Municipal water labs are replacing their liquid chromatographs. They buy by tender, and the cheapest bid that meets every line wins. I want us to bid with a binary HPLC system: it pumps and mixes two solvents, and has a column oven, a UV detector and an autosampler. Plan on 200 systems a year, at a works cost of 9,000 euros each. We're a precision machining and sheet-metal shop with an assembly bench. We can grind round parts but not profiles, and there is money for ten moulds in all.

The system gets a bench place 750 mm wide and 700 mm deep, under a shelf 750 mm up. The oven has to open there without tools, and pump seals must be changed from the front with the system in place. No single box over 25 kg, and 75 kg in all. It runs on 230 V and may draw 450 W. Any mix of the two solvents (water, methanol, acetonitrile) must flow at up to 5 mL/min and 350 bar, in runs of half an hour. Pump heads and purge valves must hold 420 bar. Columns are 4.6 x 250 mm, with tubes 8 or 6.35 mm outside, kept at up to 60 °C. Detection runs from 200 to 600 nm with a band of 10 nm at most, over the 10 mm light path that the methods prescribe.

The autosampler takes at least 80 capped vials: some 30 of 4 mL (14.7 x 45 mm), the rest of 2 mL (11.6 x 32 mm). It may leave half a millilitre in a vial. Doses go up to 40 microlitres in steps of 0.1. The needle with its tube weighs up to 50 g. People work beside it all day, so opening it must stop its motion, and a leak anywhere must stop the pumps and the heater. IEC 61010-1 applies.

## Design

## One bench place, five boxes

The whole system comes to about 65 kg, so a single case breaks the 25 kg limit. I split it into two pumps, detector, oven and autosampler. Side by side, five boxes of 300 mm need 1.5 m of bench. With the autosampler on top, the pile is 563 + 324 = 887 mm high, well into the shelf. So four modules stack to 563 mm, and the autosampler (305 wide, 324 high) stands 45 mm to their right.

The oven goes on top, where its cover can be lifted. The column sets the depth of the cases: it is 272 mm long over its fittings and lies in a 320 mm liner with foam round it. All four stacked cases are therefore 300 x 450 mm.

## Half an hour at 350 bar without a pause

A syringe pump would be the simplest. But 5 mL/min for 30 minutes is 150 mL; with a 200 mm stroke that is a 750 mm² piston, and 31.5 kN at 42 MPa. A 3.175 mm sapphire plunger has 7.92 mm² and needs 333 N. One plunger alone stops delivering while it refills, so each pump has two, half a turn apart.

With a 10 mm stroke a turn gives 2 x 79 = 158 µL. 5 mL/min takes 32 rpm, and the drive's 63 rpm gives 10. Each cam delivers over 200 degrees. In the 20 degree overlap one plunger gains the speed that the other loses, so their sum stays constant. While a stroke compresses the liquid, the controller runs the motor faster.

The cam rises 10 mm in an effective 180 degrees, or 3.18 mm a radian: 333 N x 3.18 mm = 1.06 N m. With springs and friction I estimate 1.7. A NEMA 23 stepper with an 18 to 72 tooth belt gives 4.8 N m at the camshaft. Directly coupled, even its holding torque of 1.9 N m would leave hardly any margin.

The cams are 16MnCr5, milled to their law, case hardened and polished, because we can't grind a profile. The shaft runs in two 6202 bearings in a milled aluminium housing on rubber mounts.

The heads are 316 steel. Pressure on the 6.4 mm seal bore pulls with 42 x 32.2 = 1.35 kN on two M5 screws, 48 MPa in each. A cover held by two magnets comes off the front. Once a head's two tubes are undone, those two screws release it with its seal.

## Setting the wavelength

A stepper directly on a 1,200 line grating would move some 49 nm a step. Instead a lead-screw slide pushes a 60 mm arm on the grating's shaft. Wavelength goes with the sine of the angle, so it is proportional to the slide's travel: 2 x 833 nm x cos 20.7° / 60 mm = 26 nm/mm. A full step of 0.01 mm is 0.26 nm, and the travel ends at 701 nm. The slit is 1.5 mm wide at 5.5 nm/mm, a band of 8.3 nm. A second small stepper swings in a 370 nm filter against the second order.

The cell has two 1 mm bores, for sample and reference, with 10 mm of light path between its windows. The lamp house stands off the optics on a phenolic frame, to keep its heat out.

## Eighty vials, one needle

A carousel with 50 small and 30 large vials in one ring is about 1,225 mm round, or 390 mm across. That leaves no room for syringe and valve beside it. Two flat racks of 54 and 35 places under an XYZ gantry fit into 305 mm.

The beam runs on two MGN9 rails, driven by one belt in its right leg. A second belt would cost another motor or a cross shaft. If 2 kg reach 150 mm/s in 0.1 s, that takes 3 N of the 28 N available. Even if all of it sat over the left rail, 268 mm away, it would rack the beam with only 0.8 N m, some 20 N at the ends of one 40 mm block. The carriage has the same motor and pulley.

The needle has a NEMA 11 stepper with a 2 mm lead screw, rated 45 N. Piercing a septum takes an estimated 20 N, while the sprung foot that holds the vial down adds 10. At full depth in a tall vial the foot presses with 21 N; even if the septum still drags with 20, that makes 41 N. At mid-span they would bend the beam's 6 mm plate by 0.3 mm even without its ribs. But 41 N is only 9 % under the rating, and as the needle leaves, the foot holds the vial against just 10 N of drag: the septum's forces must be measured before the springs are settled.

The same lift, with its column, motor, rail and home flag, also drives the syringe and the wavelength slide. One design made three times serves the cost aim. The syringe's 3.175 mm piston moves 26 mm, or 206 µL, at 0.08 µL a full step. The six-port injection valve is bought with its actuator.

## An oven that opens by hand

The cover snaps on with four studs. Because no tool is needed, a screwed guard closes in the mains parts beneath it. Snap studs in a painted sheet are too unsure an earth, so a fixed lead joins cover and pan, on a stud pressed into each; the cover's goes in before the paint, with its thread masked. The lead is 0.35 m long, and the cover laid upside down on the autosampler takes 0.18. The liner has some 0.125 m² of wall behind 15 mm of foam: at 0.035 W/(m K) that loses 0.29 W/K, or 12 W at 60 °C. The heater has 100 W. A one-piece tray under the columns drains leaks away from it.

## Cases, moulds and 9,000 euros

Cases are DC01 sheet, cut by laser and bent, which needs no tooling. Moulds go only where people look and touch, and to the drip tray: seven for plastics and two for silicone keys. Both pumps and the detector share one fascia; a film covers the keys that a pump doesn't use. Low-volume gutters and brackets are milled or bent.

## Tubes, leads and leaks

High-pressure lines and the one from column to flow cell are steel capillary, the others PTFE. Capillaries rise behind the front covers and cross to the autosampler in the 5 mm gap under the detector. The gantry's 5 mm loom rolls in a trough at 30 mm radius, and a ribbon follows the carriage.

Every module has a tray with a leak sensor. One lead joins all five, and a leak in any of them pulls its error line. The autosampler's door switch disables the stepper drivers directly. The injection valve's actuator has a drive of its own, which that would miss, so the switch also turns off the transistor that feeds it; the actuator's 1 A is too much for the switch itself, which carries 0.5.

## Building and servicing

Supplies, boards and fascia go into each pan first. The pump drive is built on the bench, with its camshaft passed in from the side, and set into the pan; rods, seals and heads follow from the front. The optics are aligned before they go into the detector. The syringe panel goes into the autosampler as one unit; the piston and its link follow. To unstack the modules, the capillaries between them must be undone.

## Check against the brief

- **Bench place:** met, without the solvent and waste bottles; where they stand must be asked of the buyer. 665 mm wide over screws and tube union; 506 mm deep over the rear sockets, with the joining lead looping to about 550; 662 mm high with the oven cover lifted clear.
- **Mass:** to be weighed. Estimated at 65 kg, the heaviest box 18.
- **Power:** to be tested. The estimates add up to 450 W, with nothing to spare; if the system draws more, the heater's 100 W must be limited.
- **Flow:** met, 10 mL/min from either pump.
- **350 bar:** to be tested. The injection valve is the lowest stated rating, at 400; mixer and column must be confirmed.
- **420 bar in heads and purge valves:** to be tested. Seals and check valves are rated at just that.
- **Seals from the front; oven without tools:** met.
- **Columns:** met, with clips for both tubes. **60 °C:** to be tested.
- **Detection:** range of travel and path met. The band is 8.3 nm by calculation; that and the lamp's light at 600 nm are to be tested.
- **Vials:** met, 89 places, 35 of them large. **Residue:** met in small vials, not yet shown in large ones. The needle stops 3.5 mm above the glass, leaving 0.25 mL in a small vial and 0.44 in a large one, where the needle may sit at most 0.4 mm too high. The tolerances of frame, rack and vial must be added up against that.
- **Doses:** volume to be tested. The 50 µL loop holds 40, but a loop filled past about half can lose sample at its far end; if it does, a 100 µL loop must be fitted. A full step is 0.08 µL, so exact steps of 0.1 need microstepping; they and the repeatability are to be tested. **50 g needle:** met, 0.5 N on a lift rated 45.
- **Leak and door stops, IEC 61010-1:** to be tested, with the earth of the oven cover. The door switch cuts the injection valve's actuator too; if that catches the valve between its two positions and blocks the flow, the pumps stop at their limit of 400 bar. The valve is rated at no more, so how far the pressure overshoots is to be tested, and the limit lowered by at least that much.
- **Moulds:** met, nine. **Cost:** not costed, which must be done before we bid; shared cases, fascia and lifts serve it.

Weak spots that stay open:

- The wash well lies at the very end of the carriage's travel, and the beam clears the frames by 1.1 mm.
- The gantry runs open loop. The beam must home first, or the carriage can meet the syringe panel. The controller must enforce that, and raise the needle before it, also each time the door has been opened.
- The cell gasket is squeezed by only 0.06 mm, so every cell needs a leak test.
- Acetonitrile attacks ABS, so spills on the fronts must be wiped off. A resistant plastic must be chosen before the moulds are cut.
- Some like plugs on the boards can still be swapped, and need keying.
- There is no common stop button, only a switch on each module, at its rear. A switched socket strip within reach must be added.

design.py (build123d, millimetres) builds the pieces and their assembly, and ends with product, the parts list, where each made piece names the folder of its shop programs. Its other words: bodies: what moves as one, the first standing still; joins: how the copies of a body hold; joints: a tree, each at 0 in the pose drawn; flexible: thin and springy; stops: copies that meet at the end of a range; couples: gears, screws, belts and cables; followers: pushed along until they touch; springs: their two ends; cables: drawn only; order: each copy with the way it comes from, and how far; show: about six seconds of the product at work; yearly: how many are made in a year; spec: the ratings, loads, sizes and flows of such a product; drives: what moves each axis; tools: tool points with their payload. Part 1 of 6:

FILE: design.py
"""Binary HPLC system: two pumps, a UV detector and a column oven in a stack, and an XYZ autosampler beside it."""
import math

from build123d import *


# ---------------------------------------------------------------- threads and sheet
PITCH = {2.5: 0.45, 3: 0.5, 4: 0.7, 5: 0.8}
CLEAR = {2.5: 2.9, 3: 3.4, 4: 4.5, 5: 5.5}
CONED_PORT = (4.83, 0.794)  # 10-32 UNF with the standard 40 degree ferrule seat, for 1/16 inch steel capillary
FLAT_PORT = (6.35, 0.907)  # 1/4-28 UNF, for PTFE tube
FINE_M8, FINE_M10 = (8, 1), (10, 1)
JACK_THREAD = (2.85, 0.635)  # 4-40 UNC
PORT_DEPTH, CONE_D, CONE_ANGLE, PILOT_D, PILOT_END = 6, 3.4, 40, 1.65, 9.5
CONE_END = round(PORT_DEPTH + (CONE_D - PILOT_D) / 2 / math.tan(math.radians(CONE_ANGLE / 2)), 1)
DRAIN_D, NIPPLE_L, ELBOW_DROP, ELBOW_L, RINSE_D, RINSE_NIPPLE_L = 6, 12, 4.5, 9.5, 3, 7.5  # leak and rinse tubes, and their barbed fittings
SKIN_T, PAN_T, BRACKET_T, THIN_T, FILM_T = 1.2, 1.5, 2, 1, 0.5
CORNER = 4.5  # a flange stops this short of its neighbour's outer face
STANDOFF_HOLE, NUT_HOLE, CLINCH_HOLE = 4.2, 4.2, 5.4  # for pressed-in M3 standoffs, M3 nuts and M4 nuts
BOARD_T, BOARD_LIFT, BOARD_EDGE = 1.6, 8, 5
LONG_SPACER, SHORT_SPACER = 45, 40

# ---------------------------------------------------------------- stacked cases: x from the left, y from the front, z from the lower edge
CASE_W, CASE_D, TALL, LOW, GAP = 300, 450, 148, 99, 5
FASCIA_D, SPLIT, WALL, DRAFT = 54, 165, 2.5, 0.6
ACCESS_LEFT, ACCESS_RIGHT, ACCESS_W = 18, 5, SPLIT - 0.5  # the access cover's face slants back to the left
ACCESS_SLANT = math.degrees(math.atan2(ACCESS_LEFT - ACCESS_RIGHT, ACCESS_W))
PAN_Z, FLANGE_H = 2, 48
FLOOR = PAN_Z + PAN_T
BULKHEAD = FASCIA_D + PAN_T
FEET = [(x, y) for x in (30, 270) for y in (112, 400)]
COVER_SCREWS = [(89, 37.5), (428, 37.5)]
UPPER_SCREW = (89, 131)
INJECTOR_HOLES = [(71, 31), (101, 31)]
HOLDER_HOLES = [(y, z) for y in (160, 252, 305) for z in (62, 82)]
WASTE_UNION, UNION_SEAT = (149, 23), 5
TAB_SLITS, SLIT_H = (88, 124, 386, 422), 22
SNAP_STUDS = [(sum(TAB_SLITS[k:k + 2]) / 2, 12) for k in (0, 2)]
SNAP_D, SNAP_BARB = 4, 0.5
BAND_H, BAND_END, BAND_Z = 35, 282, {TALL: 110.5, LOW: 71}
PANEL_X, PANEL_Z = (177.5, 277.5), {TALL: (7, 88), LOW: (10.5, 45.5)}
LCD_AT, LCD_WINDOW = (227.5, 110.5), (82, 29)
LCD_HOLES = [(LCD_AT[0] + x, LCD_AT[1] + z) for z in (-26, 26) for x in (-47, 47)]
DIGITS_AT, DIGITS_SIZE, HEAT_LAMP_AT, HEAT_LAMP_SIZE = (194.5, 75.5), (25, 19), (194.5, 59.5), (25, 6)
KEY_D, POWER_KEY_D = 14.5, 17
PUMP_KEYS = [(x, z) for x in (244, 262) for z in (69, 51)]
DETECTOR_KEYS = PUMP_KEYS + [(226, 69), (226, 51), (193, 69)]
OVEN_KEYS = [(231, 79.5), (231, 62.5), (248, 71), (265.5, 71)]
POWER_KEY = {TALL: (258, 24), LOW: (258, 28)}
KEY_BOARD = {TALL: (177, 281, 9, 78), LOW: (177, 281, 9, 92)}
KEY_BOARD_HOLES = {TALL: [(x, z) for z in (14, 58) for x in (182, 276)], LOW: [(x, z) for z in (14, 50) for x in (182, 276)]}
KEY_BOARD_Y, LCD_Y = FASCIA_D - LONG_SPACER, FASCIA_D - SHORT_SPACER  # their rear faces
KEY_SKIRT, KEY_H, SWITCH_H = KEY_BOARD_Y - BOARD_T - WALL, KEY_BOARD_Y - BOARD_T + 1, 5
KEY_SOCKET, LCD_SOCKET = (212, 32), (234, 36)
POST_X, POST_EDGE, PEG_W, PEG_L, PEG_HOLE = (14, 152), 22, 5.8, 6, 6.3
GRIP_Z, GRIP_DEPTH = {TALL: (70, 100), LOW: (34, 64)}, 15
RIB_PITCH, RIB_L, RIB_H, RIB_MARGIN = 2.5, 5, 0.4, 7.5  # the ribs on an access cover's left edge
TRAY_X, TRAY_FRONT, TRAY_FLOOR, TRAY_TOP, TRAY_WALL, TRAY_SCREWS = (30, 159), 20, 5.6, 15, 1.6, [(42, 20), (134, 20)]
TRAY_DRAIN, TRAY_PAD, TRAY_SENSOR, TRAY_GROMMET, SENSOR_BOSS = (42, 10), 5, (126, 38), (118, 21.5), 7.5
GUTTER_W, GUTTER_H, GUTTER_RIM, GUTTER_FLOOR, GUTTER_BACK, GUTTER_SCREWS = 56, 15, 8, 4, 3, [(x, 11.5) for x in (-21, 21)]
GUTTER, DEEP_GUTTER = (22, (-20, -12)), (32, (20, -9))  # depth, and place of the drain
TUBE_LANE = (25, 50)  # capillaries rise here from module to module
RIBBON_HOLE, GROMMET_D = (230, 34), 16

# ---------------------------------------------------------------- rear wall and supply, alike in all five modules
INLET_AT, SERIAL_AT, REMOTE_AT, FAN_X, FAN_Z = (258, 38), (258, 78), (230, 78), 185, {TALL: 95, LOW: 56}
INLET_SCREWS = [(INLET_AT[0], INLET_AT[1] + z) for z in (-20, 20)]
SERIAL_SCREWS = [(SERIAL_AT[0] + x, SERIAL_AT[1]) for x in (-12.5, 12.5)]
SUPPLY_X, SUPPLY_Y, SUPPLY_SCREWS, EARTH_X, EARTH_BACK = 238, 305, (-39, 39), 205, 30
SUPPLY_L, OVEN_SUPPLY_L, SUPPLY_H, TERMINAL_H = 129, 159, 30, 18
BOARD_AT, BOARD_SIZE = (190, 92), (100, 120)
SOCKETS = {"power": (72, 110), "fan": (48, 112), "serial": (26, 112), "panel": (50, 9), "a": (9, 92), "b": (9, 70), "c": (9, 48), "d": (9, 26),
           "remote": (91, 80), "home": (91, 40), "leak": (26, 9), "lamp fan": (74, 9)}
SOCKET_H = 6  # where a lead enters its socket
FAN_T, SMALL_FAN_T = 15, 10

# ---------------------------------------------------------------- steppers: side, length, hole square, screw, pilot, shaft, shaft length
NEMA23, NEMA17, NEMA11 = (57, 76, 47.14, 4, 38.1, 6.35, 24), (42.3, 34, 31, 3, 22, 5, 24), (28, 32, 23, 2.5, 22, 5, 20)
BARRIER_HOLES, BARRIER_SLOT = (-7, 7), 11
MOTOR_FLANGE, FLANGE_HOLE = 5, 5.1  # of a NEMA 23

# ---------------------------------------------------------------- pump drive
PUMP_X, PUMP_Z, HEAD_PITCH = 85, 64.5, 60
HEAD_X = (PUMP_X - HEAD_PITCH / 2, PUMP_X + HEAD_PITCH / 2)
PLUNGER_D, STROKE, CAM_BASE_D, CAM_W, ROLLER_D = 3.175, 10, 30, 8, 19
FORK_W, ROLLER_W, ROLLER_PIN, ROLLER_SPACER = CAM_W + 0.4, 6, (6, 18), (6.1, 9.4, 1.15)  # the spacer's bore, diameter and thickness, for the inner ring of a 626
OVERLAP, REFILL_RAMP, CAM_STEP = 20, 30, 10  # degrees of the cam
HEAD_D, HEAD_L, HEAD_FLATS, HEAD_PORT, HEAD_SCREWS, RING_L, RING_D = 46, 24, 30, 8, [(-16, 0), (16, 0)], 12, 42
SEAL_D, SEAL_L, VALVE_H, VALVE_WASHER_T = 6.4, 3, 13, 1
HOUSING_Y, HOUSING_W, HOUSING_L, HOUSING_H, HOUSING_WALL = 58, 120, 166, 72, 12
HEAD_Y = HOUSING_Y - RING_L - HEAD_L
BUSH_D, BUSH_L, ROD_D, ROD_L, ROD_Y, ROLLER_Y, POCKET_Y = 24, 40, 20, 58, 99, 144, 136
CAM_Y = ROLLER_Y + (ROLLER_D + CAM_BASE_D + STROKE) / 2
JOURNAL_FIT, SPINDLE_FIT = 0.01, 0.004  # k5
CAP_SEAT = 35.01  # H7, for the outer ring of a 6202
JOURNAL_D, CAP_SPIGOT, CAP_FLANGE, CAP_PCD, KEY_W = 15, 52, 4, 60, 5
CAP_SCREWS = [(CAP_PCD / 2 * math.cos(math.radians(a)), CAP_PCD / 2 * math.sin(math.radians(a))) for a in (0, 120, 240)]
SHAFT_ENDS, PULLEY_SEAT, DISC_D, DISC_SPIGOT, DISC_FLAT = (-70.5, 84), 12, 76, 9, 3.5
BIG_PULLEY, SMALL_PULLEY, HTD_BELT_T, PUMP_CENTRES, PUMP_PULLEY_X = 68, 17, 1.5, 87.7, 152  # 72 and 18 teeth, belt 318-3M
PLATE_T, PLATE_SCREWS, MOUNT_H = 4, [(216, PUMP_Z + z) for z in (-26, 26)], 25
MOUNTS = [(PUMP_X + x, y) for x in (-50, 50) for y in (96, 205)]
INDEX_Y = 128
SPRING_Y, SPRING_L, SPRING_D, SPRING_WIRE, SPRING_FREE = HOUSING_Y + 4, 34, 14, 1.4, 52
RING_SPIGOT, SLEEVE_L, SLEEVE_FLANGE, RINSE_PORT = 3, 5, 1, 4.5
NOSE_RELIEF = 0.3  # the rinse ring's nose only centres the head, which seats on the ring's wide face
RINSE_Y = HOUSING_Y - RING_L + RINSE_PORT
BACKUP_D, BACKUP_L, GUIDE_BORE, HEEL_D, HEEL_SEAT = 8, 2.5, 3.23, 8, 2.5
PURGE_Z, PURGE_W, PURGE_L, PURGE_CROSS, PURGE_DRAIN = 115, 26, 28, 20, 14
PURGE_SEAT, SEAT_D, SEAT_BORE, SEAT_ANGLE, TIP_D, TIP_BACK, TIP_SHANK = 16, 2.6, 1.6, 60, 3, 14, (1.5, 3)
PURGE_SCREWS = [(-9, -9), (9, -9)]
TEE_Z, TEE_SCREWS, TEE_EAR, MIXER_AT, MIXER_SCREWS, MIXER_INLET = 40, (-16, 16), 3, (128, 121), [(-8, 0), (8, 0)], 7
SENSOR_AT, SENSOR_SIZE, SENSOR_CAN, SENSOR_SCREWS = (40, 116), (24, 20, 24), (16, 36), [(-9, -9), (9, 9)]

# ---------------------------------------------------------------- detector optics
OPTICS = (18, 164, 122, 292)
OPTICS_Z, OPTICS_H, OPTICS_WALL, LIGHT_Z = FLOOR + LONG_SPACER, 60, 6, 84
OPTICS_LEGS = [(x, y) for x in (32, 150) for y in (190, 282)] + [(120, 134)]
LID_SCREWS = [(x, y) for x in (21, 161) for y in (150, 207, 277)]
ENTRY_X, EXIT_X, GRATING_AT, FILTER_AT, MIRROR_Y = 52, 132, (92, 160), (38, 154), 266
MIRROR_TURN = math.degrees(math.atan2(GRATING_AT[0] - ENTRY_X, MIRROR_Y - GRATING_AT[1])) / 2
MIRROR_D, MIRROR_SCREWS, MIRROR_JACK, GRATING_TURN = 25, [(-18, 8), (18, 8)], (0, -2), 9.4  # the grating stands at 254 nm
HUB_D, HUB_L, HUB_PILOT, HUB_SQUARE, HUB_BEARING, SPINDLE_D = 38, 24, (22, 4), 22, (16, 5), 5
SINE_L, ARM_T, ARM_POST, SINE_PIN_D, ANVIL_D, ANVIL_Y, ANVIL_SEAT = 60, 6, 35, 4, 3, 4.5, 8
ARM_Z, ARM_SPRING_Z, SPRING_ANCHOR, ARM_SPRING = OPTICS_Z - HUB_L - 1 - ARM_T, 31, (135, 195), (5, 0.5, 32)  # the spring's diameter, wire and free length
SINE_MOTOR, SINE_SCREWS = (120, 239), [(y, x) for y in (-9, 9) for x in (38, 69)]
SINE_AT = SINE_MOTOR[0] - GRATING_AT[0] + SINE_L * math.sin(math.radians(GRATING_TURN)) - (SINE_PIN_D + ANVIL_D) / 2  # of the slide, from its motor
SINE_RANGE, NM_PER_MM = (-10.8, 17.2), 26  # from home, past the zero order, to 700 nm; 1200 lines/mm at a half angle of 20.7 degrees; a full step is 0.26 nm
HOLDER_Z, HOLDER_HUB, HOLDER_FLAT, HOLDER_SCREW = 58, 16, 6, 6
LAMP_Y, LAMP_D, LAMP_SCREWS, LAMP_HOUSE_H, LAMP_HOUSE_SCREWS = 90, 30, (-19, 19), 56, [(x, z) for x in (-29, 29) for z in (-16, 16)]
BREAK_T, LAMP_FAN_AT, SLIT_SCREWS, LENS_SEAT, WALL_HOLE = 6, (52, 82), [(-13, 0), (13, 0)], 6, 12
LAMP_BACK = OPTICS[2] - BREAK_T - LAMP_Y
CELL_L, CELL_PATH, CELL_BORES, CELL_SCREWS, CELL_SIZE, CELL_PORT = 16, 10, (-3, 3), (-18, 18), (44, 24), 2.5  # the path is measured between the windows
FEED_OFFSET, FEED_D, GASKET_SLOT, CUSHION_T, CUSHION_BORE = 1.8, 0.5, 1.2, 2, 7.6
WINDOW_D, WINDOW_T, GASKET_EAR, CELL_PLATE_T, CELL_PLATE_SCREWS = 11.8, 2, (3, 8.4), 5, [(-12, 0), (12, 0)]
GASKET_SET = 0.06  # how far the cell's gasket is squeezed
CELL_FLOOR = CELL_PATH / 2 - FILM_T + GASKET_SET  # of a window's pocket, from the cell's middle
DISC_SPRING = (16, 8.2, 0.9, 1.05)  # DIN 2093 A 16: outside, bore, thickness and fitted height; it is 1.25 high when free
CELL_Y, CELL_GUTTER_Z = OPTICS[2] - CELL_PLATE_T - CELL_L / 2, 46
PREAMP_SIZE, PREAMP_BOX_L, PREAMP_SOCKET, PHOTODIODES = (44, 64), 7, (0, 22), (-3.25, 3.25)
LAMP_SUPPLY_AT, SLIT = (95, 350), (11, 1.5)  # 5.5 nm a millimetre, so the band is 8 nm

# ---------------------------------------------------------------- oven
LINER, LINER_LIFT, LINER_H, FOAM_T, FOAM_RING_T = (34, 154, 85, 405), 20, 55, 15, 20
LINER_Z = FLOOR + LINER_LIFT
LINER_FLOOR = LINER_Z + PAN_T
LINER_LEGS = [(x, y) for x in (46, 142) for y in (93, 397)]
COLUMN_X, COLUMN_D, COLUMN_Y, CLIP_Y, CLIP_H = (52, 74), (8, 6.35), 245, (165, 325), 14
COLUMN_TRAY, COLUMN_TRAY_FLOOR, COLUMN_TRAY_H, CHANNEL_W = (38, 81, 97, 393), 5.5, 9, 7
OVEN_DRAIN, OVEN_DRAIN_Z, DRAIN_WAY = (sum(COLUMN_X) / 2, 104), 19.5, 10  # in the column tray, and its tube's height at the bulkhead
CLIP_Z, CLIP_POINTS = LINER_FLOOR + COLUMN_TRAY_H, [(x, y) for x in COLUMN_X for y in CLIP_Y]
BAFFLE_X, BAFFLE_Y, BAFFLE_SCREWS = 98, (115, 360), [(89, 135), (89, 340)]
HEATER_AT, HEATER_SCREWS, CUT_OUT_AT, PROBE_AT, VAPOUR_AT, BLOWER_AT = (126, 280), (-46, 46), (126, 200), (126, 140), (142, 130), (127, 53)
LID_TABS, LID_TAB_H = ((74, 114), (225, 265)), 9  # their extent across and along the lid
OVEN_LEADS, OVEN_TUBES, LEAD_WAY = (175, 49), (64, 49), 10
GUARD, GUARD_TOP, GUARD_SCREWS = (224, 294, 362, 441), 66, [(285, y) for y in (394, 416)]
COVER_EARTH, PAN_EARTH = (300, 80), (218, 18)  # the studs for the cover's earth lead, in the right walls of cover and pan

# ---------------------------------------------------------------- autosampler shell: x from its left, y from its front, z from the bench
SAMPLER_AT, SAMPLER_W, SAMPLER_D, SAMPLER_H = (45, -15), 305, 500, 324
BASE_Z, FRONT_D, DOOR_T, DOOR_TOP, HEADER_Z, TOP_Z = 5, 20, 12, 269.3, 270, 295.5
BASE_FLOOR, REAR_Y = BASE_Z + PAN_T, SAMPLER_D - SKIN_T
WINDOW_X, WINDOW_Z, STRIP_Z, HEADER_STRIP_TOP, PANE_T = (13, 285), 25, (46, 252), 301, 3
LAMP_AT, PIVOT, CATCH = (261, 284.5), (6, 5.7), (295, 150)
DOOR_SWITCH, DOOR_MAGNET = (295, 215), (5, 2)
SWITCH_MAGNET = (DOOR_SWITCH[0], DOOR_SWITCH[1] + 6.5)  # over one blade of the reed, where its field runs along the contact with 7 mT
DOOR_SWING = 181.1  # it folds back until it lies on the lower pump's fascia
DOOR_BOTTOM, PIN_HOLE, DOOR_HOLES, PIN_DEPTH, OPENING, LIGHT_BAR_AT = BASE_Z + 0.2, 4.1, (4.6, 4.4), 8, (21, SAMPLER_W - 21, 40, 256), (125, 264)
FRONT_SCREWS = [(x, z) for x in (15, 290) for z in (26, 240)]
HINGE_SCREWS = [(16, 30), (36, 30)]
SAMPLER_FEET = [(x, y) for x in (40, 265) for y in (122, 478)]
SIDE_SCREW, TOP_SCREW, WASH_UNION, TUBE_NOTCH, DRAIN_HOLE = (183, 18), (47, 310), (83, 250), (93, 164, 7.5), (294, 330, 14, 32)
VENTS = [(y, 69 + 7.4 * k) for y in (387, 434) for k in range(7)]
PANEL_HOLE = (144, 192)
REAR_SCREWS = [(x, z) for x in (11, SAMPLER_W - 11) for z in (40, 152, 280)]
TOP_REAR_SCREWS = [(x, 310) for x in (60, SAMPLER_W - 60)]
FRAME_X = 7.2  # inner face of the left side frame; the right one is mirrored
WALL_WINDOW, LINER_LAP = (32, 196, 116, 262), 7  # in the left frame, with the bright liner behind it
FRAME_FEET, PARTITION_Y, PARTITION_SCREWS = (62, 280), 320, [(x, z) for x in (16, SAMPLER_W - 16) for z in (52, 200, 300)]
PARTITION_SLOTS = [x for first, count in ((32, 3), (73, 2), (101, 3), (129, 4), (178, 3)) for x in range(first, first + 7 * count, 7)]
LOOM_HOLES = {"low": (252, 40), "high": (258, 292), "gantry": (266, 186)}
TUBE_ENTRY = (275, 291)  # for the capillaries from the mixer and to the column
HOOD_Y, HOOD_X, HOOD_SCREWS = 292, (FRAME_X + 1, 194), [(x, 271) for x in (40, 100, 160)]
SAMPLER_BOARD_AT, SAMPLER_BOARD_SIZE, SAMPLER_SUPPLY_Y, SAMPLER_FAN_Z = (14, 345), (165, 120), 395, 150
SOCKET_ROW = 18
SAMPLER_SOCKETS = {"power": (142, 110), "fan": (118, 112), "serial": (98, 112), "lamp": (78, 112), "light": (60, 112), "leak": (42, 112), "gantry": (30, 10), "y": (62, 9), "meter": (82, 9), "selector": (102, 9),
                   "injector": (124, 9), "y home": (156, 34), "meter home": (156, 56), "selector home": (156, 78), "remote": (22, 112), "door": (9, 88)}

# ---------------------------------------------------------------- racks
TUB_X, TUB_Y, TUB_TOP = (29.5, 222), (26, 318), 121
TUB_Z = BASE_FLOOR + LONG_SPACER
TUB_LEGS = [(x, y) for x in (50, 200) for y in (60, 280)]
TUB_LIP, TUB_DRAIN, TUB_NOTCH = 60, (213, 125), (146, 178, 84)
CARRIER_Z, CARRIER_Y, CARRIER_SCREWS = 70, (24, 192), [(y, 60.5) for y in (56, 176)]
SEAT_SCREWS = [(x, 187) for x in (60, 190)]
RACK_X, RACK_Y, RACK_W, RACK_L, RACK_H = (77.5, 173), 105, 92, 154, 16
RACK_Z = CARRIER_Z + PAN_T
RACK_PINS, RACK_PIN_D, RACK_STOP_Y, GUIDE_Z = [(-41.5, -69.5), (28, 71)], 4, RACK_Y + RACK_L / 2 + 2.6, 4
SMALL_GRID, LARGE_GRID = (6, 9, 14, 15.5, 12.2), (5, 7, 17.5, 20.6, 15.4)  # columns, rows, their pitches, hole
SMALL_VIAL, LARGE_VIAL = (11.6, 32, 9, 12, 7.5), (14.7, 45, 13, 16.8, 10)  # diameter, height, neck, cap diameter, cap height
LARGE_VIALS_AT, SHOWN_VIAL = [(1, 0), (1, 1), (3, 0), (4, 1)], (2, 2)
WASH_AT, WASH_TOP, WASH_PORT_Z = (232, 167), 102, 94
SUMP, SUMP_FLOOR, SUMP_TOP, SUMP_END, SUMP_SCREW, SUMP_DRAIN, LEAK_AT = (206, 256, 110, 200), BASE_FLOOR + 3, 23.5, 10, (216, 195), (246, 18.5), (240, 140)

# ---------------------------------------------------------------- gantry, drawn with the needle up and over the rear row
NEEDLE_X, NEEDLE_Y, NEEDLE_TIP = 204, 167, 137
# Keep-out: the carriage goes right of +5 (wash well, home) only while the beam is behind -75, clear of the syringe panel; so the beam homes first.
X_RANGE, Y_RANGE, Z_RANGE, METER_RANGE = (-162, 28), (-125, 45), (-60, 0), (-26, 0)
RAIL_PITCH, RAIL_H, BLOCK_H = 20, 6.5, 10  # MGN9
RAIL_L, RAIL_SCREWS = {"X": 250, "Y": 230}, {"X": (-100, 0, 100), "Y": (-90, -30, 30, 90)}
LONG_BLOCK, SHORT_BLOCK = (40, 16), (29, 10)  # length and hole pitch of MGN9H and MGN9C
LEDGE_Z, Y_RAIL_X, Y_RAIL_Y, LEDGE_SCREWS, LEG_Y = 100, (18.5, SAMPLER_W - 18.5), 182, (-105, 0, 105), 222
BEAM_Z, BEAM_T, BEAM_Y = 141, 6, (182, 253)
BEAM_TOP = BEAM_Z + BEAM_T
BEAM_RIBS = [(21, 280, 182, 185, 156), (45, 250, 185, 188.5, 163), (60, 230, 211.5, 214.5, 163.5)]  # from x, to x, from y, to y, top
LIP_HOLE = (95, 149)
X_RAIL_AT, X_BELT_Y, X_BELT_Z, X_IDLER_X, X_MOTOR_X, X_HOME_X = (137, 200), 232, 160.5, 37, 252, 276
X_HOME_PAD = 1.2  # raises the carriage's light barrier, so that the flag pin runs in the middle of its slot
X_TAKE_UP = 2  # each way; at the end of its slots the motor is still 1.15 from the right leg
GT2_D, GT2_T, GT2_W, GT2_LEAD = 12.2, 1, 6, 40  # 20 teeth of 2 mm
BELT_GRIP, BELT_TUNNEL, SHOE_SIZE, SHOE_SCREWS = 0.8, 4, (6.6, 36, 2.5), (-12, 12)  # the gap that a belt is squeezed into, and the Y belt's clamp
Y_BELT_Z, Y_IDLER_Y, Y_MOTOR_Y, Y_MOTOR_X, Y_HOME = BEAM_Z - BELT_TUNNEL - GT2_D / 2, 54, 354, 271, (312, 114)
Y_BRACKET_SCREWS = [(x, Y_BELT_Z + z) for x in (242, 260) for z in (-29, 29)]
RIBBON_BEND = 134  # it moves half as far as the carriage, and stays left of the clip
RIBBON_Y, RIBBON_Z, RIBBON_WIRES, POST_SCREWS = (222, 239.4), 191.5, 10, [(x, 248) for x in (205, 225)]
POST_Y, POST_X0, POST_X1 = RIBBON_Y[1] + 1.1, POST_SCREWS[0][0] - 7, POST_SCREWS[1][0] + 6
BEAM_BOARD_AT, BEAM_BOARD_SIZE, BEAM_BOARD_HOLES, BEAM_BOARD_Y = ((POST_X0 + POST_X1) / 2, 198), (POST_X1 - POST_X0, 64), [(0, -27), (0, 27)], POST_Y + 6
BEAM_SOCKETS = {"ribbon": (-10.5, 2.5), "loom": (10.5, 8), "motor": (-10.5, -20), "home": (10.5, -18)}  # seen from behind
LOOM_X, LOOM_D, LOOM_R, LOOM_BEND, LOOM_GLAND = 282, 5, 30, 172.5, (8, 11)  # the middle of its bend moves half as far as the beam
TROUGH_X, TROUGH_Y, TROUGH_Z, TROUGH_H, TROUGH_SCREWS, P_CLIP_Y, P_CLIP_T, P_CLIP_EAR = 276, (100, 235), 172, 22, [(y, 185) for y in (125, 200)], 220, 1.2, 7
LOOM_Z = TROUGH_Z + PAN_T + P_CLIP_T + LOOM_D / 2  # of its fixed run
CLAMP_X, CLAMP_SCREW_Z, SADDLE_SEAT, FLAG_SEAT = (3, 12), 170, 9, 6.5

# ---------------------------------------------------------------- lead-screw lift, for the needle, the metering pump and the wavelength: z from the motor's face
LIFT_W, LIFT_L, LIFT_FLANGE, LIFT_RAIL_Y, LIFT_BACK, LEAD = 28, 98, 6, 18, 26, 2
LIFT_RAIL_SCREWS, LIFT_HOME, LIFT_END = (13, 53, 93), 23.5, 83
LIFT_SADDLE_HOLES, LIFT_STAND_HOLES = [(x, z) for x in (-9, 9) for z in (69, 83)], [(x, z) for x in (-9, 9) for z in (38, 52)]
STOP_T, BLADE_W = 4, 10
LIFT_STOP_HOLE, SLIDE_L, SLIDE_FRONT, NEEDLE_OFFSET, FLAG_SCREWS = (-9, 23.5), 24, -11, 18, [(1.5, -9), (1.5, 9)]
Z_MOTOR_Z, Z_SCREW_Y = 267, NEEDLE_Y + NEEDLE_OFFSET
NOSE, FOOT_RODS, FOOT_Z, FOOT_T, FOOT_STROKE = (8.5, 18.5), (-8, 8), NEEDLE_TIP - 2, 5, 50
FOOT_SPRING_D, FOOT_WIRE, FOOT_FREE, HUB_H = 5.5, 0.55, 129, 11
FOOT_SPRING_L = Z_MOTOR_Z - LIFT_HOME - NOSE[1] - FOOT_Z - FOOT_T

# ---------------------------------------------------------------- metering pump and valves
METER_X, METER_PANEL_Y, METER_PANEL_TOP, METER_MOTOR_Z, METER_SCREW_Y, BARREL_Y = 256, 43, 269, 42, 59, 31
METER_SLOT, PANEL_FEET, PANEL_SCREWS = (16, 57, 146), [(x, 32) for x in (234, 284)], [(32, z) for z in (60, 240)]
SELECTOR_Z, SELECTOR_D, SELECTOR_L, SELECTOR_PORT_Y, ROTOR_D = 211, 36, 19, 36.5, 10
SELECTOR_SCREWS = [(x, z) for x in (-11.5, 11.5) for z in (-7, 7)]
ROTOR_TAPER, ROTOR_BACK, WAVE_H = 7, 2.9, 2.4  # degrees a side, and the room for its spring and washer
SELECTOR_SHAFT_D, TANG, TANG_OFFSET, PANEL_GROMMET, SMALL_GROMMET_D = 7, (4.8, 2), 0.8, (284, 246), 8
DOG_D, DOG_T, DOG_PINS, DOG_PIN_L = 9.8, 4, {3: (0, -3.2), 2.5: (0, 3.4)}, 6.7  # its pins by their diameters
PANEL_HOLES = {5: (236.5, 248), 2: (257, 248)}
SYRINGE_GUTTER, VALVE_GUTTER = (254, 32), (260, METER_PANEL_TOP - GUTTER_H - 2)
BARREL_D, BARREL_Z, GLAND_D, GLAND_L = 12.5, 161, 14, 11
CLAMP_SCREWS, LINK_SCREWS, THUMB_Z = [(x, 169) for x in (-9, 9)], (-15, 14.5), 124
STAND_WEB, STAND_BAR, STAND_Z, STAND_SCREW = 4.5, 10, (16, 178), (METER_X + 18.5, 22)
LINK_BLOCK, LINK_LIP = (117, 133), 1.5
STEM_D, BUTTON, PISTON_FLOAT, PRESSER = 4, (6.5, 2), 0.5, (8, 13)  # the piston's button and the spring plunger under it
BUTTON_Z = LINK_BLOCK[1] - LINK_LIP - BUTTON[1]
PRESSER_Z = BUTTON_Z - 0.3
INJECTOR_X, INJECTOR_Y, SHELF_Z, SHELF_SCREWS = 270, 84, 260, [(y, 246) for y in (104, 140)]
INJECTOR_SCREWS = [(INJECTOR_X + x, INJECTOR_Y + y) for x in (-16, 16) for y in (18, 56)]

# ================================================================ features
CUT = Mode.SUBTRACT
UP, DOWN, LEFT, RIGHT, FRONT, BACK = (0, 0, 1), (0, 0, -1), (-1, 0, 0), (1, 0, 0), (0, -1, 0), (0, 1, 0)
CENTRE = [(0, 0)]


def across(axis, at):
    """The sketch plane across an axis. Its coordinates are (y, z) for X, (x, z) for Y and (x, y) for Z."""
    return {"X": Plane.YZ.offset(at), "Y": Plane.XZ.offset(-at), "Z": Plane.XY.offset(at)}[axis]


def outline(*corners):
    """A polygon; a third number rounds that corner."""
    if sum(a[0] * b[1] - b[0] * a[1] for a, b in zip(corners, corners[1:] + corners[:1])) < 0:
        corners = corners[::-1]
    with BuildSketch() as s:
        Polygon(*[c[:2] for c in corners], align=None)
        for c in corners:
            if c[2:] and c[2]:
                fillet(s.vertices().sort_by_distance((c[0], c[1], 0))[0], c[2])
    return s.sketch


def rect(u0, u1, v0, v1, r=0):
    return outline((u0, v0, r), (u1, v0, r), (u1, v1, r), (u0, v1, r))


def pad(at, size, r=0, grow=0):
    """A rectangle about its middle."""
    return rect(at[0] - size[0] / 2 - grow, at[0] + size[0] / 2 + grow, at[1] - size[1] / 2 - grow, at[1] + size[1] / 2 + grow, r)


def discs(points, d):
    with BuildSketch() as s:
        with Locations(*points):
            Circle(d / 2)
    return s.sketch


def slots(points, length, width, angle=0):
    with BuildSketch() as s:
        with Locations(*points):
            SlotOverall(length, width, rotation=angle)
    return s.sketch


def hexagon(flats):
    with BuildSketch() as s:
        RegularPolygon(flats / 2, 6, major_radius=False)
    return s.sketch


def square(side, at=(0, 0)):
    """Four points on a square."""
    return [(at[0] + u * side / 2, at[1] + v * side / 2) for u in (-1, 1) for v in (-1, 1)]


def shifted(points, u=0, v=0):
    return [(p[0] + u, p[1] + v) for p in points]


def folded(path, t):
    """The section of a bent sheet that lies on the left of a path, with an inner radius of one thickness."""
    ways = [(Vector(*b) - Vector(*a)).normalized() for a, b in zip(path, path[1:])]
    near, far = [], []
    for point, before, after in zip(path, ways[:1] + ways, ways + ways[-1:]):
        turn, mitre = before.cross(after).Z, (before + after) * (t / (1 + before.dot(after)))
        radii = (0, 0) if abs(turn) < 1e-6 else (2 * t, t) if turn > 0 else (t, 2 * t)
        near.append((*point, radii[0]))
        far.append((point[0] - mitre.Y, point[1] + mitre.X, radii[1]))
    return outline(*near, *far[::-1])


def prism(sketch, axis, start, end, mode=Mode.ADD):
    way = Vector({"X": RIGHT, "Y": BACK, "Z": UP}[axis])
    extrude(across(axis, min(start, end)) * sketch, abs(end - start), dir=way, mode=mode)


def block(x0, x1, y0, y1, z0, z1, mode=Mode.ADD, r=0):
    prism(rect(x0, x1, y0, y1, r), "Z", z0, z1, mode)


def holes(points, d, axis, start, end):
    prism(discs(points, d), axis, start, end, CUT)


def turned(profile, axis="Z", points=CENTRE, mode=Mode.ADD):
    """Revolves a profile of (diameter, place along the axis) about that axis, at each point."""
    half = outline(*[(p[0] / 2, *p[1:]) for p in profile])
    for u, v in points:
        origin, radial, way = {"X": ((0, u, v), BACK, RIGHT), "Y": ((u, 0, v), RIGHT, BACK), "Z": ((u, v, 0), RIGHT, UP)}[axis]
        revolve(Plane(origin, radial, Vector(radial).cross(Vector(way))) * half, Axis(origin, way), mode=mode)


def steps(*rows):
    """The profile of a stepped round: (diameter, from, to) for each step."""
    return [(0, rows[0][1])] + [(d, at) for d, start, end in rows for at in (start, end)] + [(0, rows[-1][2])]


def tapped(points, thread, axis, face, depth):
    """Blind tapped holes, drilled three pitches deeper; depth has the sign of the way in."""
    d, pitch = thread if isinstance(thread, tuple) else (thread, PITCH[thread])
    turned(steps((d, face, face + depth), (round((d - pitch) * 20) / 20, face + depth, face + depth + math.copysign(3 * pitch, depth))), axis, points, CUT)


def seat(points, d, axis, face, depth, lead=0.5):
    """A fitting bore with a lead-in chamfer."""
    turned([(0, face), (d + 2 * lead, face), (d, face + math.copysign(lead, depth)), (d, face + depth), (0, face + depth)], axis, points, CUT)


def port(point, thread, axis, face, way, passage, d=1.2, depth=PORT_DEPTH):
    """A tube port. A 1/4-28 port ends in a flat seat; a 10-32 port in the cone that swages the ferrule, and a pilot for the capillary's end."""
    core, threaded = round((thread[0] - thread[1]) * 20) / 20, depth - 1.5
    seat_rows = [(CONE_D, PORT_DEPTH), (PILOT_D, CONE_END), (PILOT_D, PILOT_END), (d, PILOT_END)] if thread == CONED_PORT else [(d, depth)]
    rows = [(0, 0), (thread[0], 0), (thread[0], threaded), (core, threaded), (core, depth), *seat_rows, (d, passage), (0, passage)]
    turned([(across_it, face + way * along) for across_it, along in rows], axis, [point], CUT)


def drafted(u0, u1, v0, v1, axis, wide, narrow, r=0, mode=Mode.ADD, angle=DRAFT):
    """A block that narrows by the mould's draft from one end to the other."""
    less = abs(wide - narrow) * math.tan(math.radians(angle))
    loft([across(axis, wide) * rect(u0, u1, v0, v1, r), across(axis, narrow) * rect(u0 + less, u1 - less, v0 + less, v1 - less, r and r - less)], ruled=True, mode=mode)


def board_holes(size):
    """At the corners; a long board has two more, behind its rows of sockets."""
    middle = [(size[0] / 2, y) for y in (SOCKET_ROW, size[1] - SOCKET_ROW) if size == SAMPLER_BOARD_SIZE]
    return [(x, y) for x in (BOARD_EDGE, size[0] - BOARD_EDGE) for y in (BOARD_EDGE, size[1] - BOARD_EDGE)] + middle


def rail_block_holes(kind):
    """Across and along an MGN9 block."""
    return [(u, v) for u in (-7.5, 7.5) for v in (-kind[1] / 2, kind[1] / 2)]


# ================================================================ stacked cases
def supply_holes(floor, back, fan_z, supply_y, board_at, board_size, feet):
    """What every pan is pierced with for its feet, mains parts, fan and board."""
    wall, under = ("Y", back - PAN_T, back), ("Z", floor - PAN_T, floor)
    prism(pad(INLET_AT, (47.5, 27.5), 2), *wall, CUT)
    prism(pad(SERIAL_AT, (20.5, 11.4), 1), *wall, CUT)  # D-sub shell E
    prism(slots([SERIAL_AT], 28.2, 3.2), *wall, CUT)
    holes([REMOTE_AT], 6.2, *wall)
    holes(INLET_SCREWS, NUT_HOLE, *wall)
    holes([(FAN_X, fan_z)], 57, *wall)
    holes(square(50, (FAN_X, fan_z)), CLEAR[4], *wall)
    holes(feet, NUT_HOLE, *under)
    holes([(SUPPLY_X, supply_y + y) for y in SUPPLY_SCREWS], CLEAR[3], *under)
    holes([(EARTH_X, back - EARTH_BACK)], 4, *under)
    holes(shifted(board_holes(board_size), *board_at), STANDOFF_HOLE, *under)


def spacer_points(height):
    """Where the fascia's four spacers meet the bulkhead."""
    return KEY_BOARD_HOLES[height][:2] + (LCD_HOLES[2:] if height == TALL else KEY_BOARD_HOLES[height][2:])


def magnet_points(height):
    return [(POST_X[0], height - POST_EDGE), (POST_X[1], POST_EDGE)]


def peg_points(height):
    return [(POST_X[0], POST_EDGE), (POST_X[1], height - POST_EDGE)]


def case_pan(height, flange=FLANGE_H):
    """Floor, bulkhead, rear wall and side flanges in one blank."""
    left, right, top = SKIN_T, CASE_W - SKIN_T, height - SKIN_T
    prism(folded([(left, flange), (left, PAN_Z), (right, PAN_Z), (right, flange)], PAN_T), "Y", FASCIA_D + CORNER, CASE_D - CORNER)
    prism(folded([(FASCIA_D, top), (FASCIA_D, PAN_Z), (CASE_D, PAN_Z), (CASE_D, top)], PAN_T), "X", left + CORNER, right - CORNER)
    supply_holes(FLOOR, CASE_D, FAN_Z[height], SUPPLY_Y, BOARD_AT, BOARD_SIZE, FEET)
    holes(spacer_points(height), CLEAR[3], "Y", FASCIA_D, BULKHEAD)
    holes([RIBBON_HOLE], GROMMET_D, "Y", FASCIA_D, BULKHEAD)
    holes(peg_points(height), PEG_HOLE, "Y", FASCIA_D, BULKHEAD)
    holes(TRAY_SCREWS, NUT_HOLE, "Y", FASCIA_D, BULKHEAD)
    holes([TRAY_GROMMET], SMALL_GROMMET_D, "Y", FASCIA_D, BULKHEAD)
    prism(slots([(196 + 8 * k, 74) for k in range(12)], 20, 3, 90), "Z", PAN_Z, FLOOR, CUT)  # air inlet


def tee_screws():
    return [(PUMP_X + x, TEE_Z) for x in TEE_SCREWS]


def make_pump_pan():
    with BuildPart() as p:
        case_pan(TALL)
        holes(COVER_SCREWS, CLINCH_HOLE, "X", 0, CASE_W)
        holes(INJECTOR_HOLES, NUT_HOLE, "X", CASE_W / 2, CASE_W)
        holes([(x, PUMP_Z) for x in HEAD_X], RING_D + 2, "Y", FASCIA_D, BULKHEAD)
        holes([SENSOR_AT], SENSOR_CAN[0] + 1, "Y", FASCIA_D, BULKHEAD)
        holes(tee_screws(), NUT_HOLE, "Y", FASCIA_D, BULKHEAD)
        holes(shifted(PURGE_SCREWS, PUMP_X, PURGE_Z) + shifted(SENSOR_SCREWS, *SENSOR_AT) + shifted(MIXER_SCREWS, *MIXER_AT), CLEAR[3], "Y", FASCIA_D, BULKHEAD)
        holes(MOUNTS, CLEAR[4], "Z", PAN_Z, FLOOR)
    return p.part

def make_detector_pan():
    with BuildPart() as p:
        case_pan(TALL, UPPER_SCREW[1] + 9)
        prism(outline((UPPER_SCREW[0] + 12, TALL), (UPPER_SCREW[0] + 24, FLANGE_H, 6), (CASE_D - CORNER, FLANGE_H), (CASE_D - CORNER, TALL)), "X", 0, CASE_W, CUT)
        holes(COVER_SCREWS + [UPPER_SCREW], CLINCH_HOLE, "X", 0, CASE_W)
        holes([WASTE_UNION], 6.2, "X", CASE_W / 2, CASE_W)
        prism(outline((16, 44, 4), (100, 44, 4), (100, 30, 4), (164, 30, 4), (164, 118, 4), (140, 118, 4), (140, 132, 4), (26, 132, 4), (26, 118, 4), (16, 118, 4)), "Y", FASCIA_D, BULKHEAD, CUT)  # lamp house and cell come out this way
        for y, length in ((-12, 26), (-6, 34), (0, 36), (6, 34), (12, 26)):  # air for the lamp
            prism(slots([(LAMP_FAN_AT[0], LAMP_FAN_AT[1] + y)], length, 4), "Z", PAN_Z, FLOOR, CUT)
        holes(square(32, LAMP_FAN_AT), CLEAR[3], "Z", PAN_Z, FLOOR)
        holes(OPTICS_LEGS + [(LAMP_SUPPLY_AT[0] + x, LAMP_SUPPLY_AT[1]) for x in SUPPLY_SCREWS], CLEAR[3], "Z", PAN_Z, FLOOR)
    return p.part


def make_oven_pan():
    with BuildPart() as p:
        case_pan(LOW, 30)
        holes([OVEN_TUBES], 12, "Y", FASCIA_D, BULKHEAD)
        holes([(OVEN_DRAIN[0], OVEN_DRAIN_Z)], DRAIN_D + 2, "Y", FASCIA_D, BULKHEAD)
        holes(SNAP_STUDS, SNAP_D + 0.2, "X", 0, CASE_W)
        holes([PAN_EARTH], 4, "X", CASE_W / 2, CASE_W)
        holes(LINER_LEGS + GUARD_SCREWS, CLEAR[3], "Z", PAN_Z, FLOOR)
    return p.part


def case_cover(height):
    prism(folded([(CASE_W, 0), (CASE_W, height), (0, height), (0, 0)], SKIN_T), "Y", FASCIA_D, CASE_D)


def make_pump_cover():
    with BuildPart() as p:
        case_cover(TALL)
        holes(COVER_SCREWS, CLEAR[4], "X", 0, CASE_W)
        holes(INJECTOR_HOLES, 4, "X", CASE_W / 2, CASE_W)
    return p.part


def make_detector_cover():
    with BuildPart() as p:
        case_cover(TALL)
        holes(COVER_SCREWS + [UPPER_SCREW], CLEAR[4], "X", 0, CASE_W)
        holes(HOLDER_HOLES, 3.4, "X", CASE_W / 2, CASE_W)
        prism(slots([(WASTE_UNION[0], 0)], 2 * WASTE_UNION[1] + 11, 11, 90), "X", CASE_W / 2, CASE_W, CUT)
    return p.part


def make_oven_cover():
    """It lifts off for a change of column. The slits make four tabs, each with a flush stud that snaps into the pan's flange."""
    with BuildPart() as p:
        case_cover(LOW)
        prism(slots([(y, 0) for y in TAB_SLITS], 2 * SLIT_H, 2, 90), "X", 0, CASE_W, CUT)
        holes(SNAP_STUDS, SNAP_D, "X", 0, CASE_W)
        holes([COVER_EARTH], 4, "X", CASE_W / 2, CASE_W)
    return p.part


def band(height, grow=0, start=SPLIT + 1.3):
    z0, z1 = BAND_Z[height] - BAND_H / 2 - grow, BAND_Z[height] + BAND_H / 2 + grow
    with BuildSketch() as s:
        add(rect(start, BAND_END - BAND_H / 2, z0, z1))
        add(discs([(BAND_END - BAND_H / 2, BAND_Z[height])], z1 - z0))
    return s.sketch


def key_panel(height, grow=0):
    return rect(PANEL_X[0] - grow, PANEL_X[1] + grow, PANEL_Z[height][0] - grow, PANEL_Z[height][1] + grow, 8 + grow)


def fascia_body(height, inset=0):
    """The fascia's outside, or with inset the room inside it."""
    with BuildPart() as p:
        drafted(SPLIT + inset, CASE_W - inset, inset, height - inset, "Y", FASCIA_D, inset, angle=1.1 if inset else DRAFT)
        fillet(p.faces().sort_by(Axis.Y)[0].edges().sort_by(Axis.X)[-1], 9 - inset)
        fillet(p.faces().sort_by(Axis.Y)[0].edges().sort_by(Axis.X)[0], 3 if not inset else 1.5)
        fillet([e for e in p.edges() if e.center().Y < FASCIA_D - 0.1 and abs(e.center().Z - height / 2) > height / 2 - 4], 1 if inset else 2)
    return p.part


def insert_bosses(points, top):
    """Bosses for M3 heat-set inserts."""
    turned([(0, WALL - 0.5), (8, WALL - 0.5), (7.7, top), (0, top)], "Y", points)
    turned([(0, top), (4, top), (4, top - 5.2), (3, top - 5.2), (2.9, WALL - 0.4), (0, WALL - 0.4)] if top > 9 else steps((4, top - 5.2, top)), "Y", points, CUT)


def fascia(height, keys):
    add(fascia_body(height))
    add(fascia_body(height, WALL), mode=CUT)
    insert_bosses(KEY_BOARD_HOLES[height], KEY_BOARD_Y - BOARD_T)
    prism(band(height, 0.2, SPLIT), "Y", 0, FILM_T, CUT)
    prism(key_panel(height, 0.9), "Y", 0, FILM_T, CUT)
    holes(keys, KEY_D + 0.5, "Y", 0, WALL)
    holes([POWER_KEY[height]], POWER_KEY_D + 0.5, "Y", 0, WALL)


def make_fascia():
    """One moulding for pumps and detector; a pump's film covers the three key holes that it doesn't use."""
    with BuildPart() as p:
        fascia(TALL, DETECTOR_KEYS)
        insert_bosses(LCD_HOLES, LCD_Y - BOARD_T)
        prism(pad(LCD_AT, LCD_WINDOW, 1, 0.4), "Y", 0, WALL, CUT)
    return p.part


def make_oven_fascia():
    with BuildPart() as p:
        fascia(LOW, OVEN_KEYS)
        prism(pad(DIGITS_AT, DIGITS_SIZE, 0.5, 0.5), "Y", 0, WALL, CUT)
        prism(pad(HEAT_LAMP_AT, HEAT_LAMP_SIZE, 0.5, 0.5), "Y", 0, WALL, CUT)
    return p.part


def access_face():
    """The slanted face of an access cover: x along it, y up, z out of it."""
    fall = ACCESS_LEFT - ACCESS_RIGHT
    return Plane((0, ACCESS_LEFT, 0), (ACCESS_W, -fall, 0), (-fall, -ACCESS_W, 0))


def access_body(height, inset=0):
    with BuildPart() as p:
        drafted(inset, ACCESS_W - inset, inset, height - inset, "Y", FASCIA_D, 0, angle=1.1 if inset else DRAFT)
        split(bisect_by=access_face().offset(-inset), keep=Keep.BOTTOM)
        fillet([e for e in p.edges() if e.center().Y < FASCIA_D - 0.1], 1 if inset else 2)
    return p.part


def access_cover(height):
    """Two pegs find its place on the bulkhead, and two magnets hold it there."""
    root = lambda x: ACCESS_LEFT - x * math.tan(math.radians(ACCESS_SLANT)) + WALL
    add(access_body(height))
    add(access_body(height, WALL), mode=CUT)
    for x, z in magnet_points(height):  # magnet posts
        turned([(0, root(x) - 1), (12.2, root(x) - 1), (11.2, FASCIA_D), (0, FASCIA_D)], "Y", [(x, z)])
        turned([(0, root(x) + 0.4), (6.3, root(x) + 0.4), (7.1, FASCIA_D - 3), (8.1, FASCIA_D - 3), (8.1, FASCIA_D), (0, FASCIA_D)], "Y", [(x, z)], CUT)
    for at in peg_points(height):  # crossed ribs that end in a tapered peg
        for turn in (1, -1):
            rib = lambda y, wide, thick: across("Y", y) * pad(at, (wide, thick)[::turn])
            loft([rib(root(at[0]) - 1, 12.2, 2.6), rib(FASCIA_D, 11.2, 1.6)], ruled=True)
            loft([rib(FASCIA_D, PEG_W, 1.6), rib(BULKHEAD, PEG_W - 0.05, 1.55), rib(FASCIA_D + PEG_L, 2, 1.4)], ruled=True)
    extrude(access_face() * rect(-5, ACCESS_W + 5, BAND_Z[height] - BAND_H / 2 - 0.2, BAND_Z[height] + BAND_H / 2 + 0.2), -FILM_T, mode=CUT)
    ribs = round((BAND_Z[height] - BAND_H / 2 - 2 * RIB_MARGIN) / RIB_PITCH) + 1
    extrude(access_face() * slots([(0, RIB_MARGIN + k * RIB_PITCH) for k in range(ribs)], 2 * RIB_L, RIB_PITCH / 2), -RIB_H, taper=20, mode=CUT)
    tube_ways = [(30, 60, 8)] * (height == TALL) + [(TRAY_DRAIN[1] - 5, TRAY_DRAIN[1] + 5, FASCIA_D - TRAY_DRAIN[0] + 4)]
    for low, high, deep in [(*GRIP_Z[height], GRIP_DEPTH)] + tube_ways:  # for a finger; for the solvent, purge and rinse lines; for the tray's drain
        prism(outline((FASCIA_D + 1, low), (FASCIA_D - deep, low + 1, 3), (FASCIA_D - deep, high - 1, 3), (FASCIA_D + 1, high)), "X", -1, WALL + 2, CUT)
    x, y = TUBE_LANE
    prism(outline((x - 4.5, FASCIA_D + 1), (x - 4, y - 4, 2), (x + 4, y - 4, 2), (x + 4.5, FASCIA_D + 1)), "Z", -1, height + 1 if height == TALL else height / 2, CUT)  # way for the capillaries


def make_access_cover():
    with BuildPart() as p:
        access_cover(TALL)
    return p.part


def make_oven_access_cover():
    with BuildPart() as p:
        access_cover(LOW)
    return p.part


def make_access_band():
    with BuildPart() as p:
        block(1, ACCESS_W - 0.5, -BAND_H / 2, BAND_H / 2, -FILM_T, 0)
    return p.part


def make_display_band():
    with BuildPart() as p:
        prism(band(TALL), "Y", 0, FILM_T)
        prism(pad(LCD_AT, LCD_WINDOW, 1, 0.2), "Y", 0, FILM_T, CUT)
    return p.part


def make_oven_band():
    with BuildPart() as p:
        prism(band(LOW), "Y", 0, FILM_T)
        prism(pad(DIGITS_AT, DIGITS_SIZE, 0.5, 0.3), "Y", 0, FILM_T, CUT)
        prism(pad(HEAT_LAMP_AT, HEAT_LAMP_SIZE, 0.5, 0.3), "Y", 0, FILM_T, CUT)
        holes(OVEN_KEYS, KEY_D + 0.4, "Y", 0, FILM_T)
    return p.part


def key_film(height, keys):
    with BuildPart() as p:
        prism(key_panel(height), "Y", 0, FILM_T)
        holes([POWER_KEY[height]], POWER_KEY_D + 0.6, "Y", 0, FILM_T)
        if keys:
            holes(keys, KEY_D + 0.6, "Y", 0, FILM_T)
    return p.part


def make_pump_key_film():
    return key_film(TALL, PUMP_KEYS)


def make_detector_key_film():
    return key_film(TALL, DETECTOR_KEYS)


def make_oven_key_film():
    return key_film(LOW, [])


def key_room(d):
    """The hollow under a key, for a tactile switch 5 high."""
    with BuildPart() as p:
        turned([(0, 0), (d - 1, 0), (d - 1.2, KEY_SKIRT - 1), (d - 2.6, SWITCH_H + 0.2), (0, SWITCH_H + 0.2)])
    return p.part


def rubber_key(d):
    """Its skirt is caught between fascia and board."""
    with BuildPart() as p:
        turned([(0, 0), (d + 2, 0), (d + 1.9, KEY_SKIRT), (d, KEY_SKIRT), (d - 0.2, KEY_H, 1), (0, KEY_H)])
        add(key_room(d), mode=CUT)
    return p.part


def make_key():
    return rubber_key(KEY_D)


def make_power_key():
    return rubber_key(POWER_KEY_D)


def tray_body():
    with BuildPart() as p:
        drafted(*TRAY_X, TRAY_FRONT, FASCIA_D, "Z", TRAY_TOP, TRAY_FLOOR - TRAY_WALL, 4, angle=1)
    return p.part


def tray_moulding():
    (x0, x1), boss = TRAY_X, TRAY_FLOOR + SENSOR_BOSS
    with BuildPart() as p:
        add(tray_body())
        drafted(x0 + TRAY_WALL, x1 - TRAY_WALL, TRAY_FRONT + TRAY_WALL, FASCIA_D - TRAY_WALL, "Z", TRAY_TOP, TRAY_FLOOR, 2.4, CUT, 1)
        for x, z in TRAY_SCREWS:
            loft([across("Z", TRAY_TOP) * rect(x - 6, x + 6, FASCIA_D - TRAY_WALL, FASCIA_D), across("Z", z + 5) * rect(x - 5.8, x + 5.8, FASCIA_D - 1.5, FASCIA_D - 0.1)])
        drafted(x0 + 1, x0 + TRAY_PAD, TRAY_DRAIN[0] - 5, TRAY_DRAIN[0] + 5, "Z", TRAY_FLOOR, TRAY_TOP, angle=1)  # takes the nipple's thread
        turned([(0, TRAY_FLOOR), (8, TRAY_FLOOR), (7.7, boss), (4, boss), (4, boss - 5.2), (3, boss - 5.2), (2.9, TRAY_FLOOR + 0.5), (0, TRAY_FLOOR + 0.5)], points=[TRAY_SENSOR])
    return p.part


def make_drip_tray():
    """Screwed to the bulkhead. Its sensor trips on the first 4 mL; from 3 mm deep it runs over into the drain."""
    with BuildPart() as p:
        add(tray_moulding())
        holes(TRAY_SCREWS, CLEAR[3], "Y", FASCIA_D - TRAY_WALL, FASCIA_D)
        holes([TRAY_DRAIN], 5, "X", TRAY_X[0], TRAY_X[0] + TRAY_PAD)
    return p.part


def gutter(depth, drain):
    """Hangs under fittings that may leak; y = 0 lies on the wall that it is screwed to."""
    w = GUTTER_W / 2
    with BuildPart() as p:
        block(-w, w, -depth, 0, 0, GUTTER_RIM)
        block(-w, w, -GUTTER_BACK, 0, GUTTER_RIM, GUTTER_H)
        block(2 - w, w - 2, 2 - depth, -GUTTER_BACK, GUTTER_FLOOR, GUTTER_RIM, CUT, 4.5)
        holes(GUTTER_SCREWS, CLEAR[3], "Y", -GUTTER_BACK, 0)
        holes([drain], 5, "Z", 0, GUTTER_FLOOR)
    return p.part


def make_gutter():
    return gutter(*GUTTER)


def make_deep_gutter():
    return gutter(*DEEP_GUTTER)


def bare_board(x0, x1, y0, y1, screws):
    with BuildPart() as p:
        block(x0, x1, y0, y1, 0, BOARD_T, r=2)
        holes(screws, 3.2, "Z", 0, BOARD_T)
    return p.part


def make_pump_key_board():
    return bare_board(*KEY_BOARD[TALL], KEY_BOARD_HOLES[TALL])


def make_detector_key_board():
    return make_pump_key_board()


def make_oven_key_board():
    return bare_board(*KEY_BOARD[LOW], KEY_BOARD_HOLES[LOW])


def make_pump_board():
    return bare_board(0, BOARD_SIZE[0], 0, BOARD_SIZE[1], board_holes(BOARD_SIZE))


def make_detector_board():
    return make_pump_board()


def make_oven_board():
    return make_pump_board()


# ================================================================ pump
def make_drive_housing():
    """Origin: the middle of its front face. Both bearing bores are cut in line, and the two guide bores are parallel."""
    w, h, cam = HOUSING_W / 2, HOUSING_H / 2, CAM_Y - HOUSING_Y
    heads = [(x - PUMP_X, 0) for x in HEAD_X]
    with BuildPart() as p:
        block(-w, w, 0, HOUSING_L, -h, h, r=3)
        block(HOUSING_WALL - w, w - HOUSING_WALL, POCKET_Y - HOUSING_Y, HOUSING_L - 14, 8 - h, h, CUT, 10.5)
        block(14 - w, w - 14, 26, POCKET_Y - HOUSING_Y - 10, 18, h, CUT, 10.5)
        seat(heads, BUSH_D, "Y", 0, POCKET_Y - HOUSING_Y + 11)
        prism(rect(TEE_SCREWS[0] - 7, TEE_SCREWS[1] + 7, -h - 8, TEE_Z - PUMP_Z + 7, 5.5), "Y", 0, TEE_EAR, CUT)  # clears the inlet tee's nuts by 4
        tapped([(x + s, 0) for x, _ in heads for s, _ in HEAD_SCREWS], 5, "Y", 0, 12)
        for side in (-1, 1):
            seat([(cam, 0)], CAP_SPIGOT, "X", side * w, -side * (HOUSING_WALL + 1))
            tapped(shifted(CAP_SCREWS, cam), 4, "X", side * w, -side * 7)
        tapped(shifted(PLATE_SCREWS, -HOUSING_Y, -PUMP_Z), 4, "X", w, -9)
        tapped([(INDEX_Y - HOUSING_Y, z) for z in BARRIER_HOLES], 3, "X", -w, 6)
        tapped(shifted(MOUNTS, -PUMP_X, -HOUSING_Y), 4, "Z", -h, 7)
    return p.part


def make_guide_bush():
    """Its bore closes by about 0.04 when it is pressed in."""
    d, bore = BUSH_D + 0.06, ROD_D + 0.04
    with BuildPart() as p:
        turned([(bore + 1, 0), (d - 1, 0), (d, 0.5), (d, BUSH_L - 0.5), (d - 1, BUSH_L), (bore + 1, BUSH_L), (bore, BUSH_L - 0.5), (bore, 0.5)])
    return p.part


def make_push_rod():
    """Its fork carries the roller and straddles the cam, which keeps the rod from turning. The plunger's heel floats in the recess of its hardened face."""
    d, roller = ROD_D - 0.04, ROLLER_Y - ROD_Y
    with BuildPart() as p:
        turned([(0, 0), (d - 1, 0), (d, 0.5), (d, ROD_L - 0.5), (d - 1, ROD_L), (0, ROD_L)])
        prism(rect(-FORK_W / 2, FORK_W / 2, roller - 13, ROD_L + 9, 4.1), "Y", -d, d, CUT)
        holes([(0, roller)], 5.98, "X", -d, d)
        holes(CENTRE, HEEL_D + 0.6, "Z", 0, HEEL_SEAT)
    return p.part


def make_roller_spacer():
    """One on each side of the roller's inner ring. They keep the outer ring off the fork, and carry the pin's pressing force into the cheek."""
    bore, d, thick = ROLLER_SPACER
    with BuildPart() as p:
        turned([(bore, 0), (d - 0.6, 0), (d, 0.3), (d, thick - 0.3), (d - 0.6, thick), (bore, thick)])
    return p.part
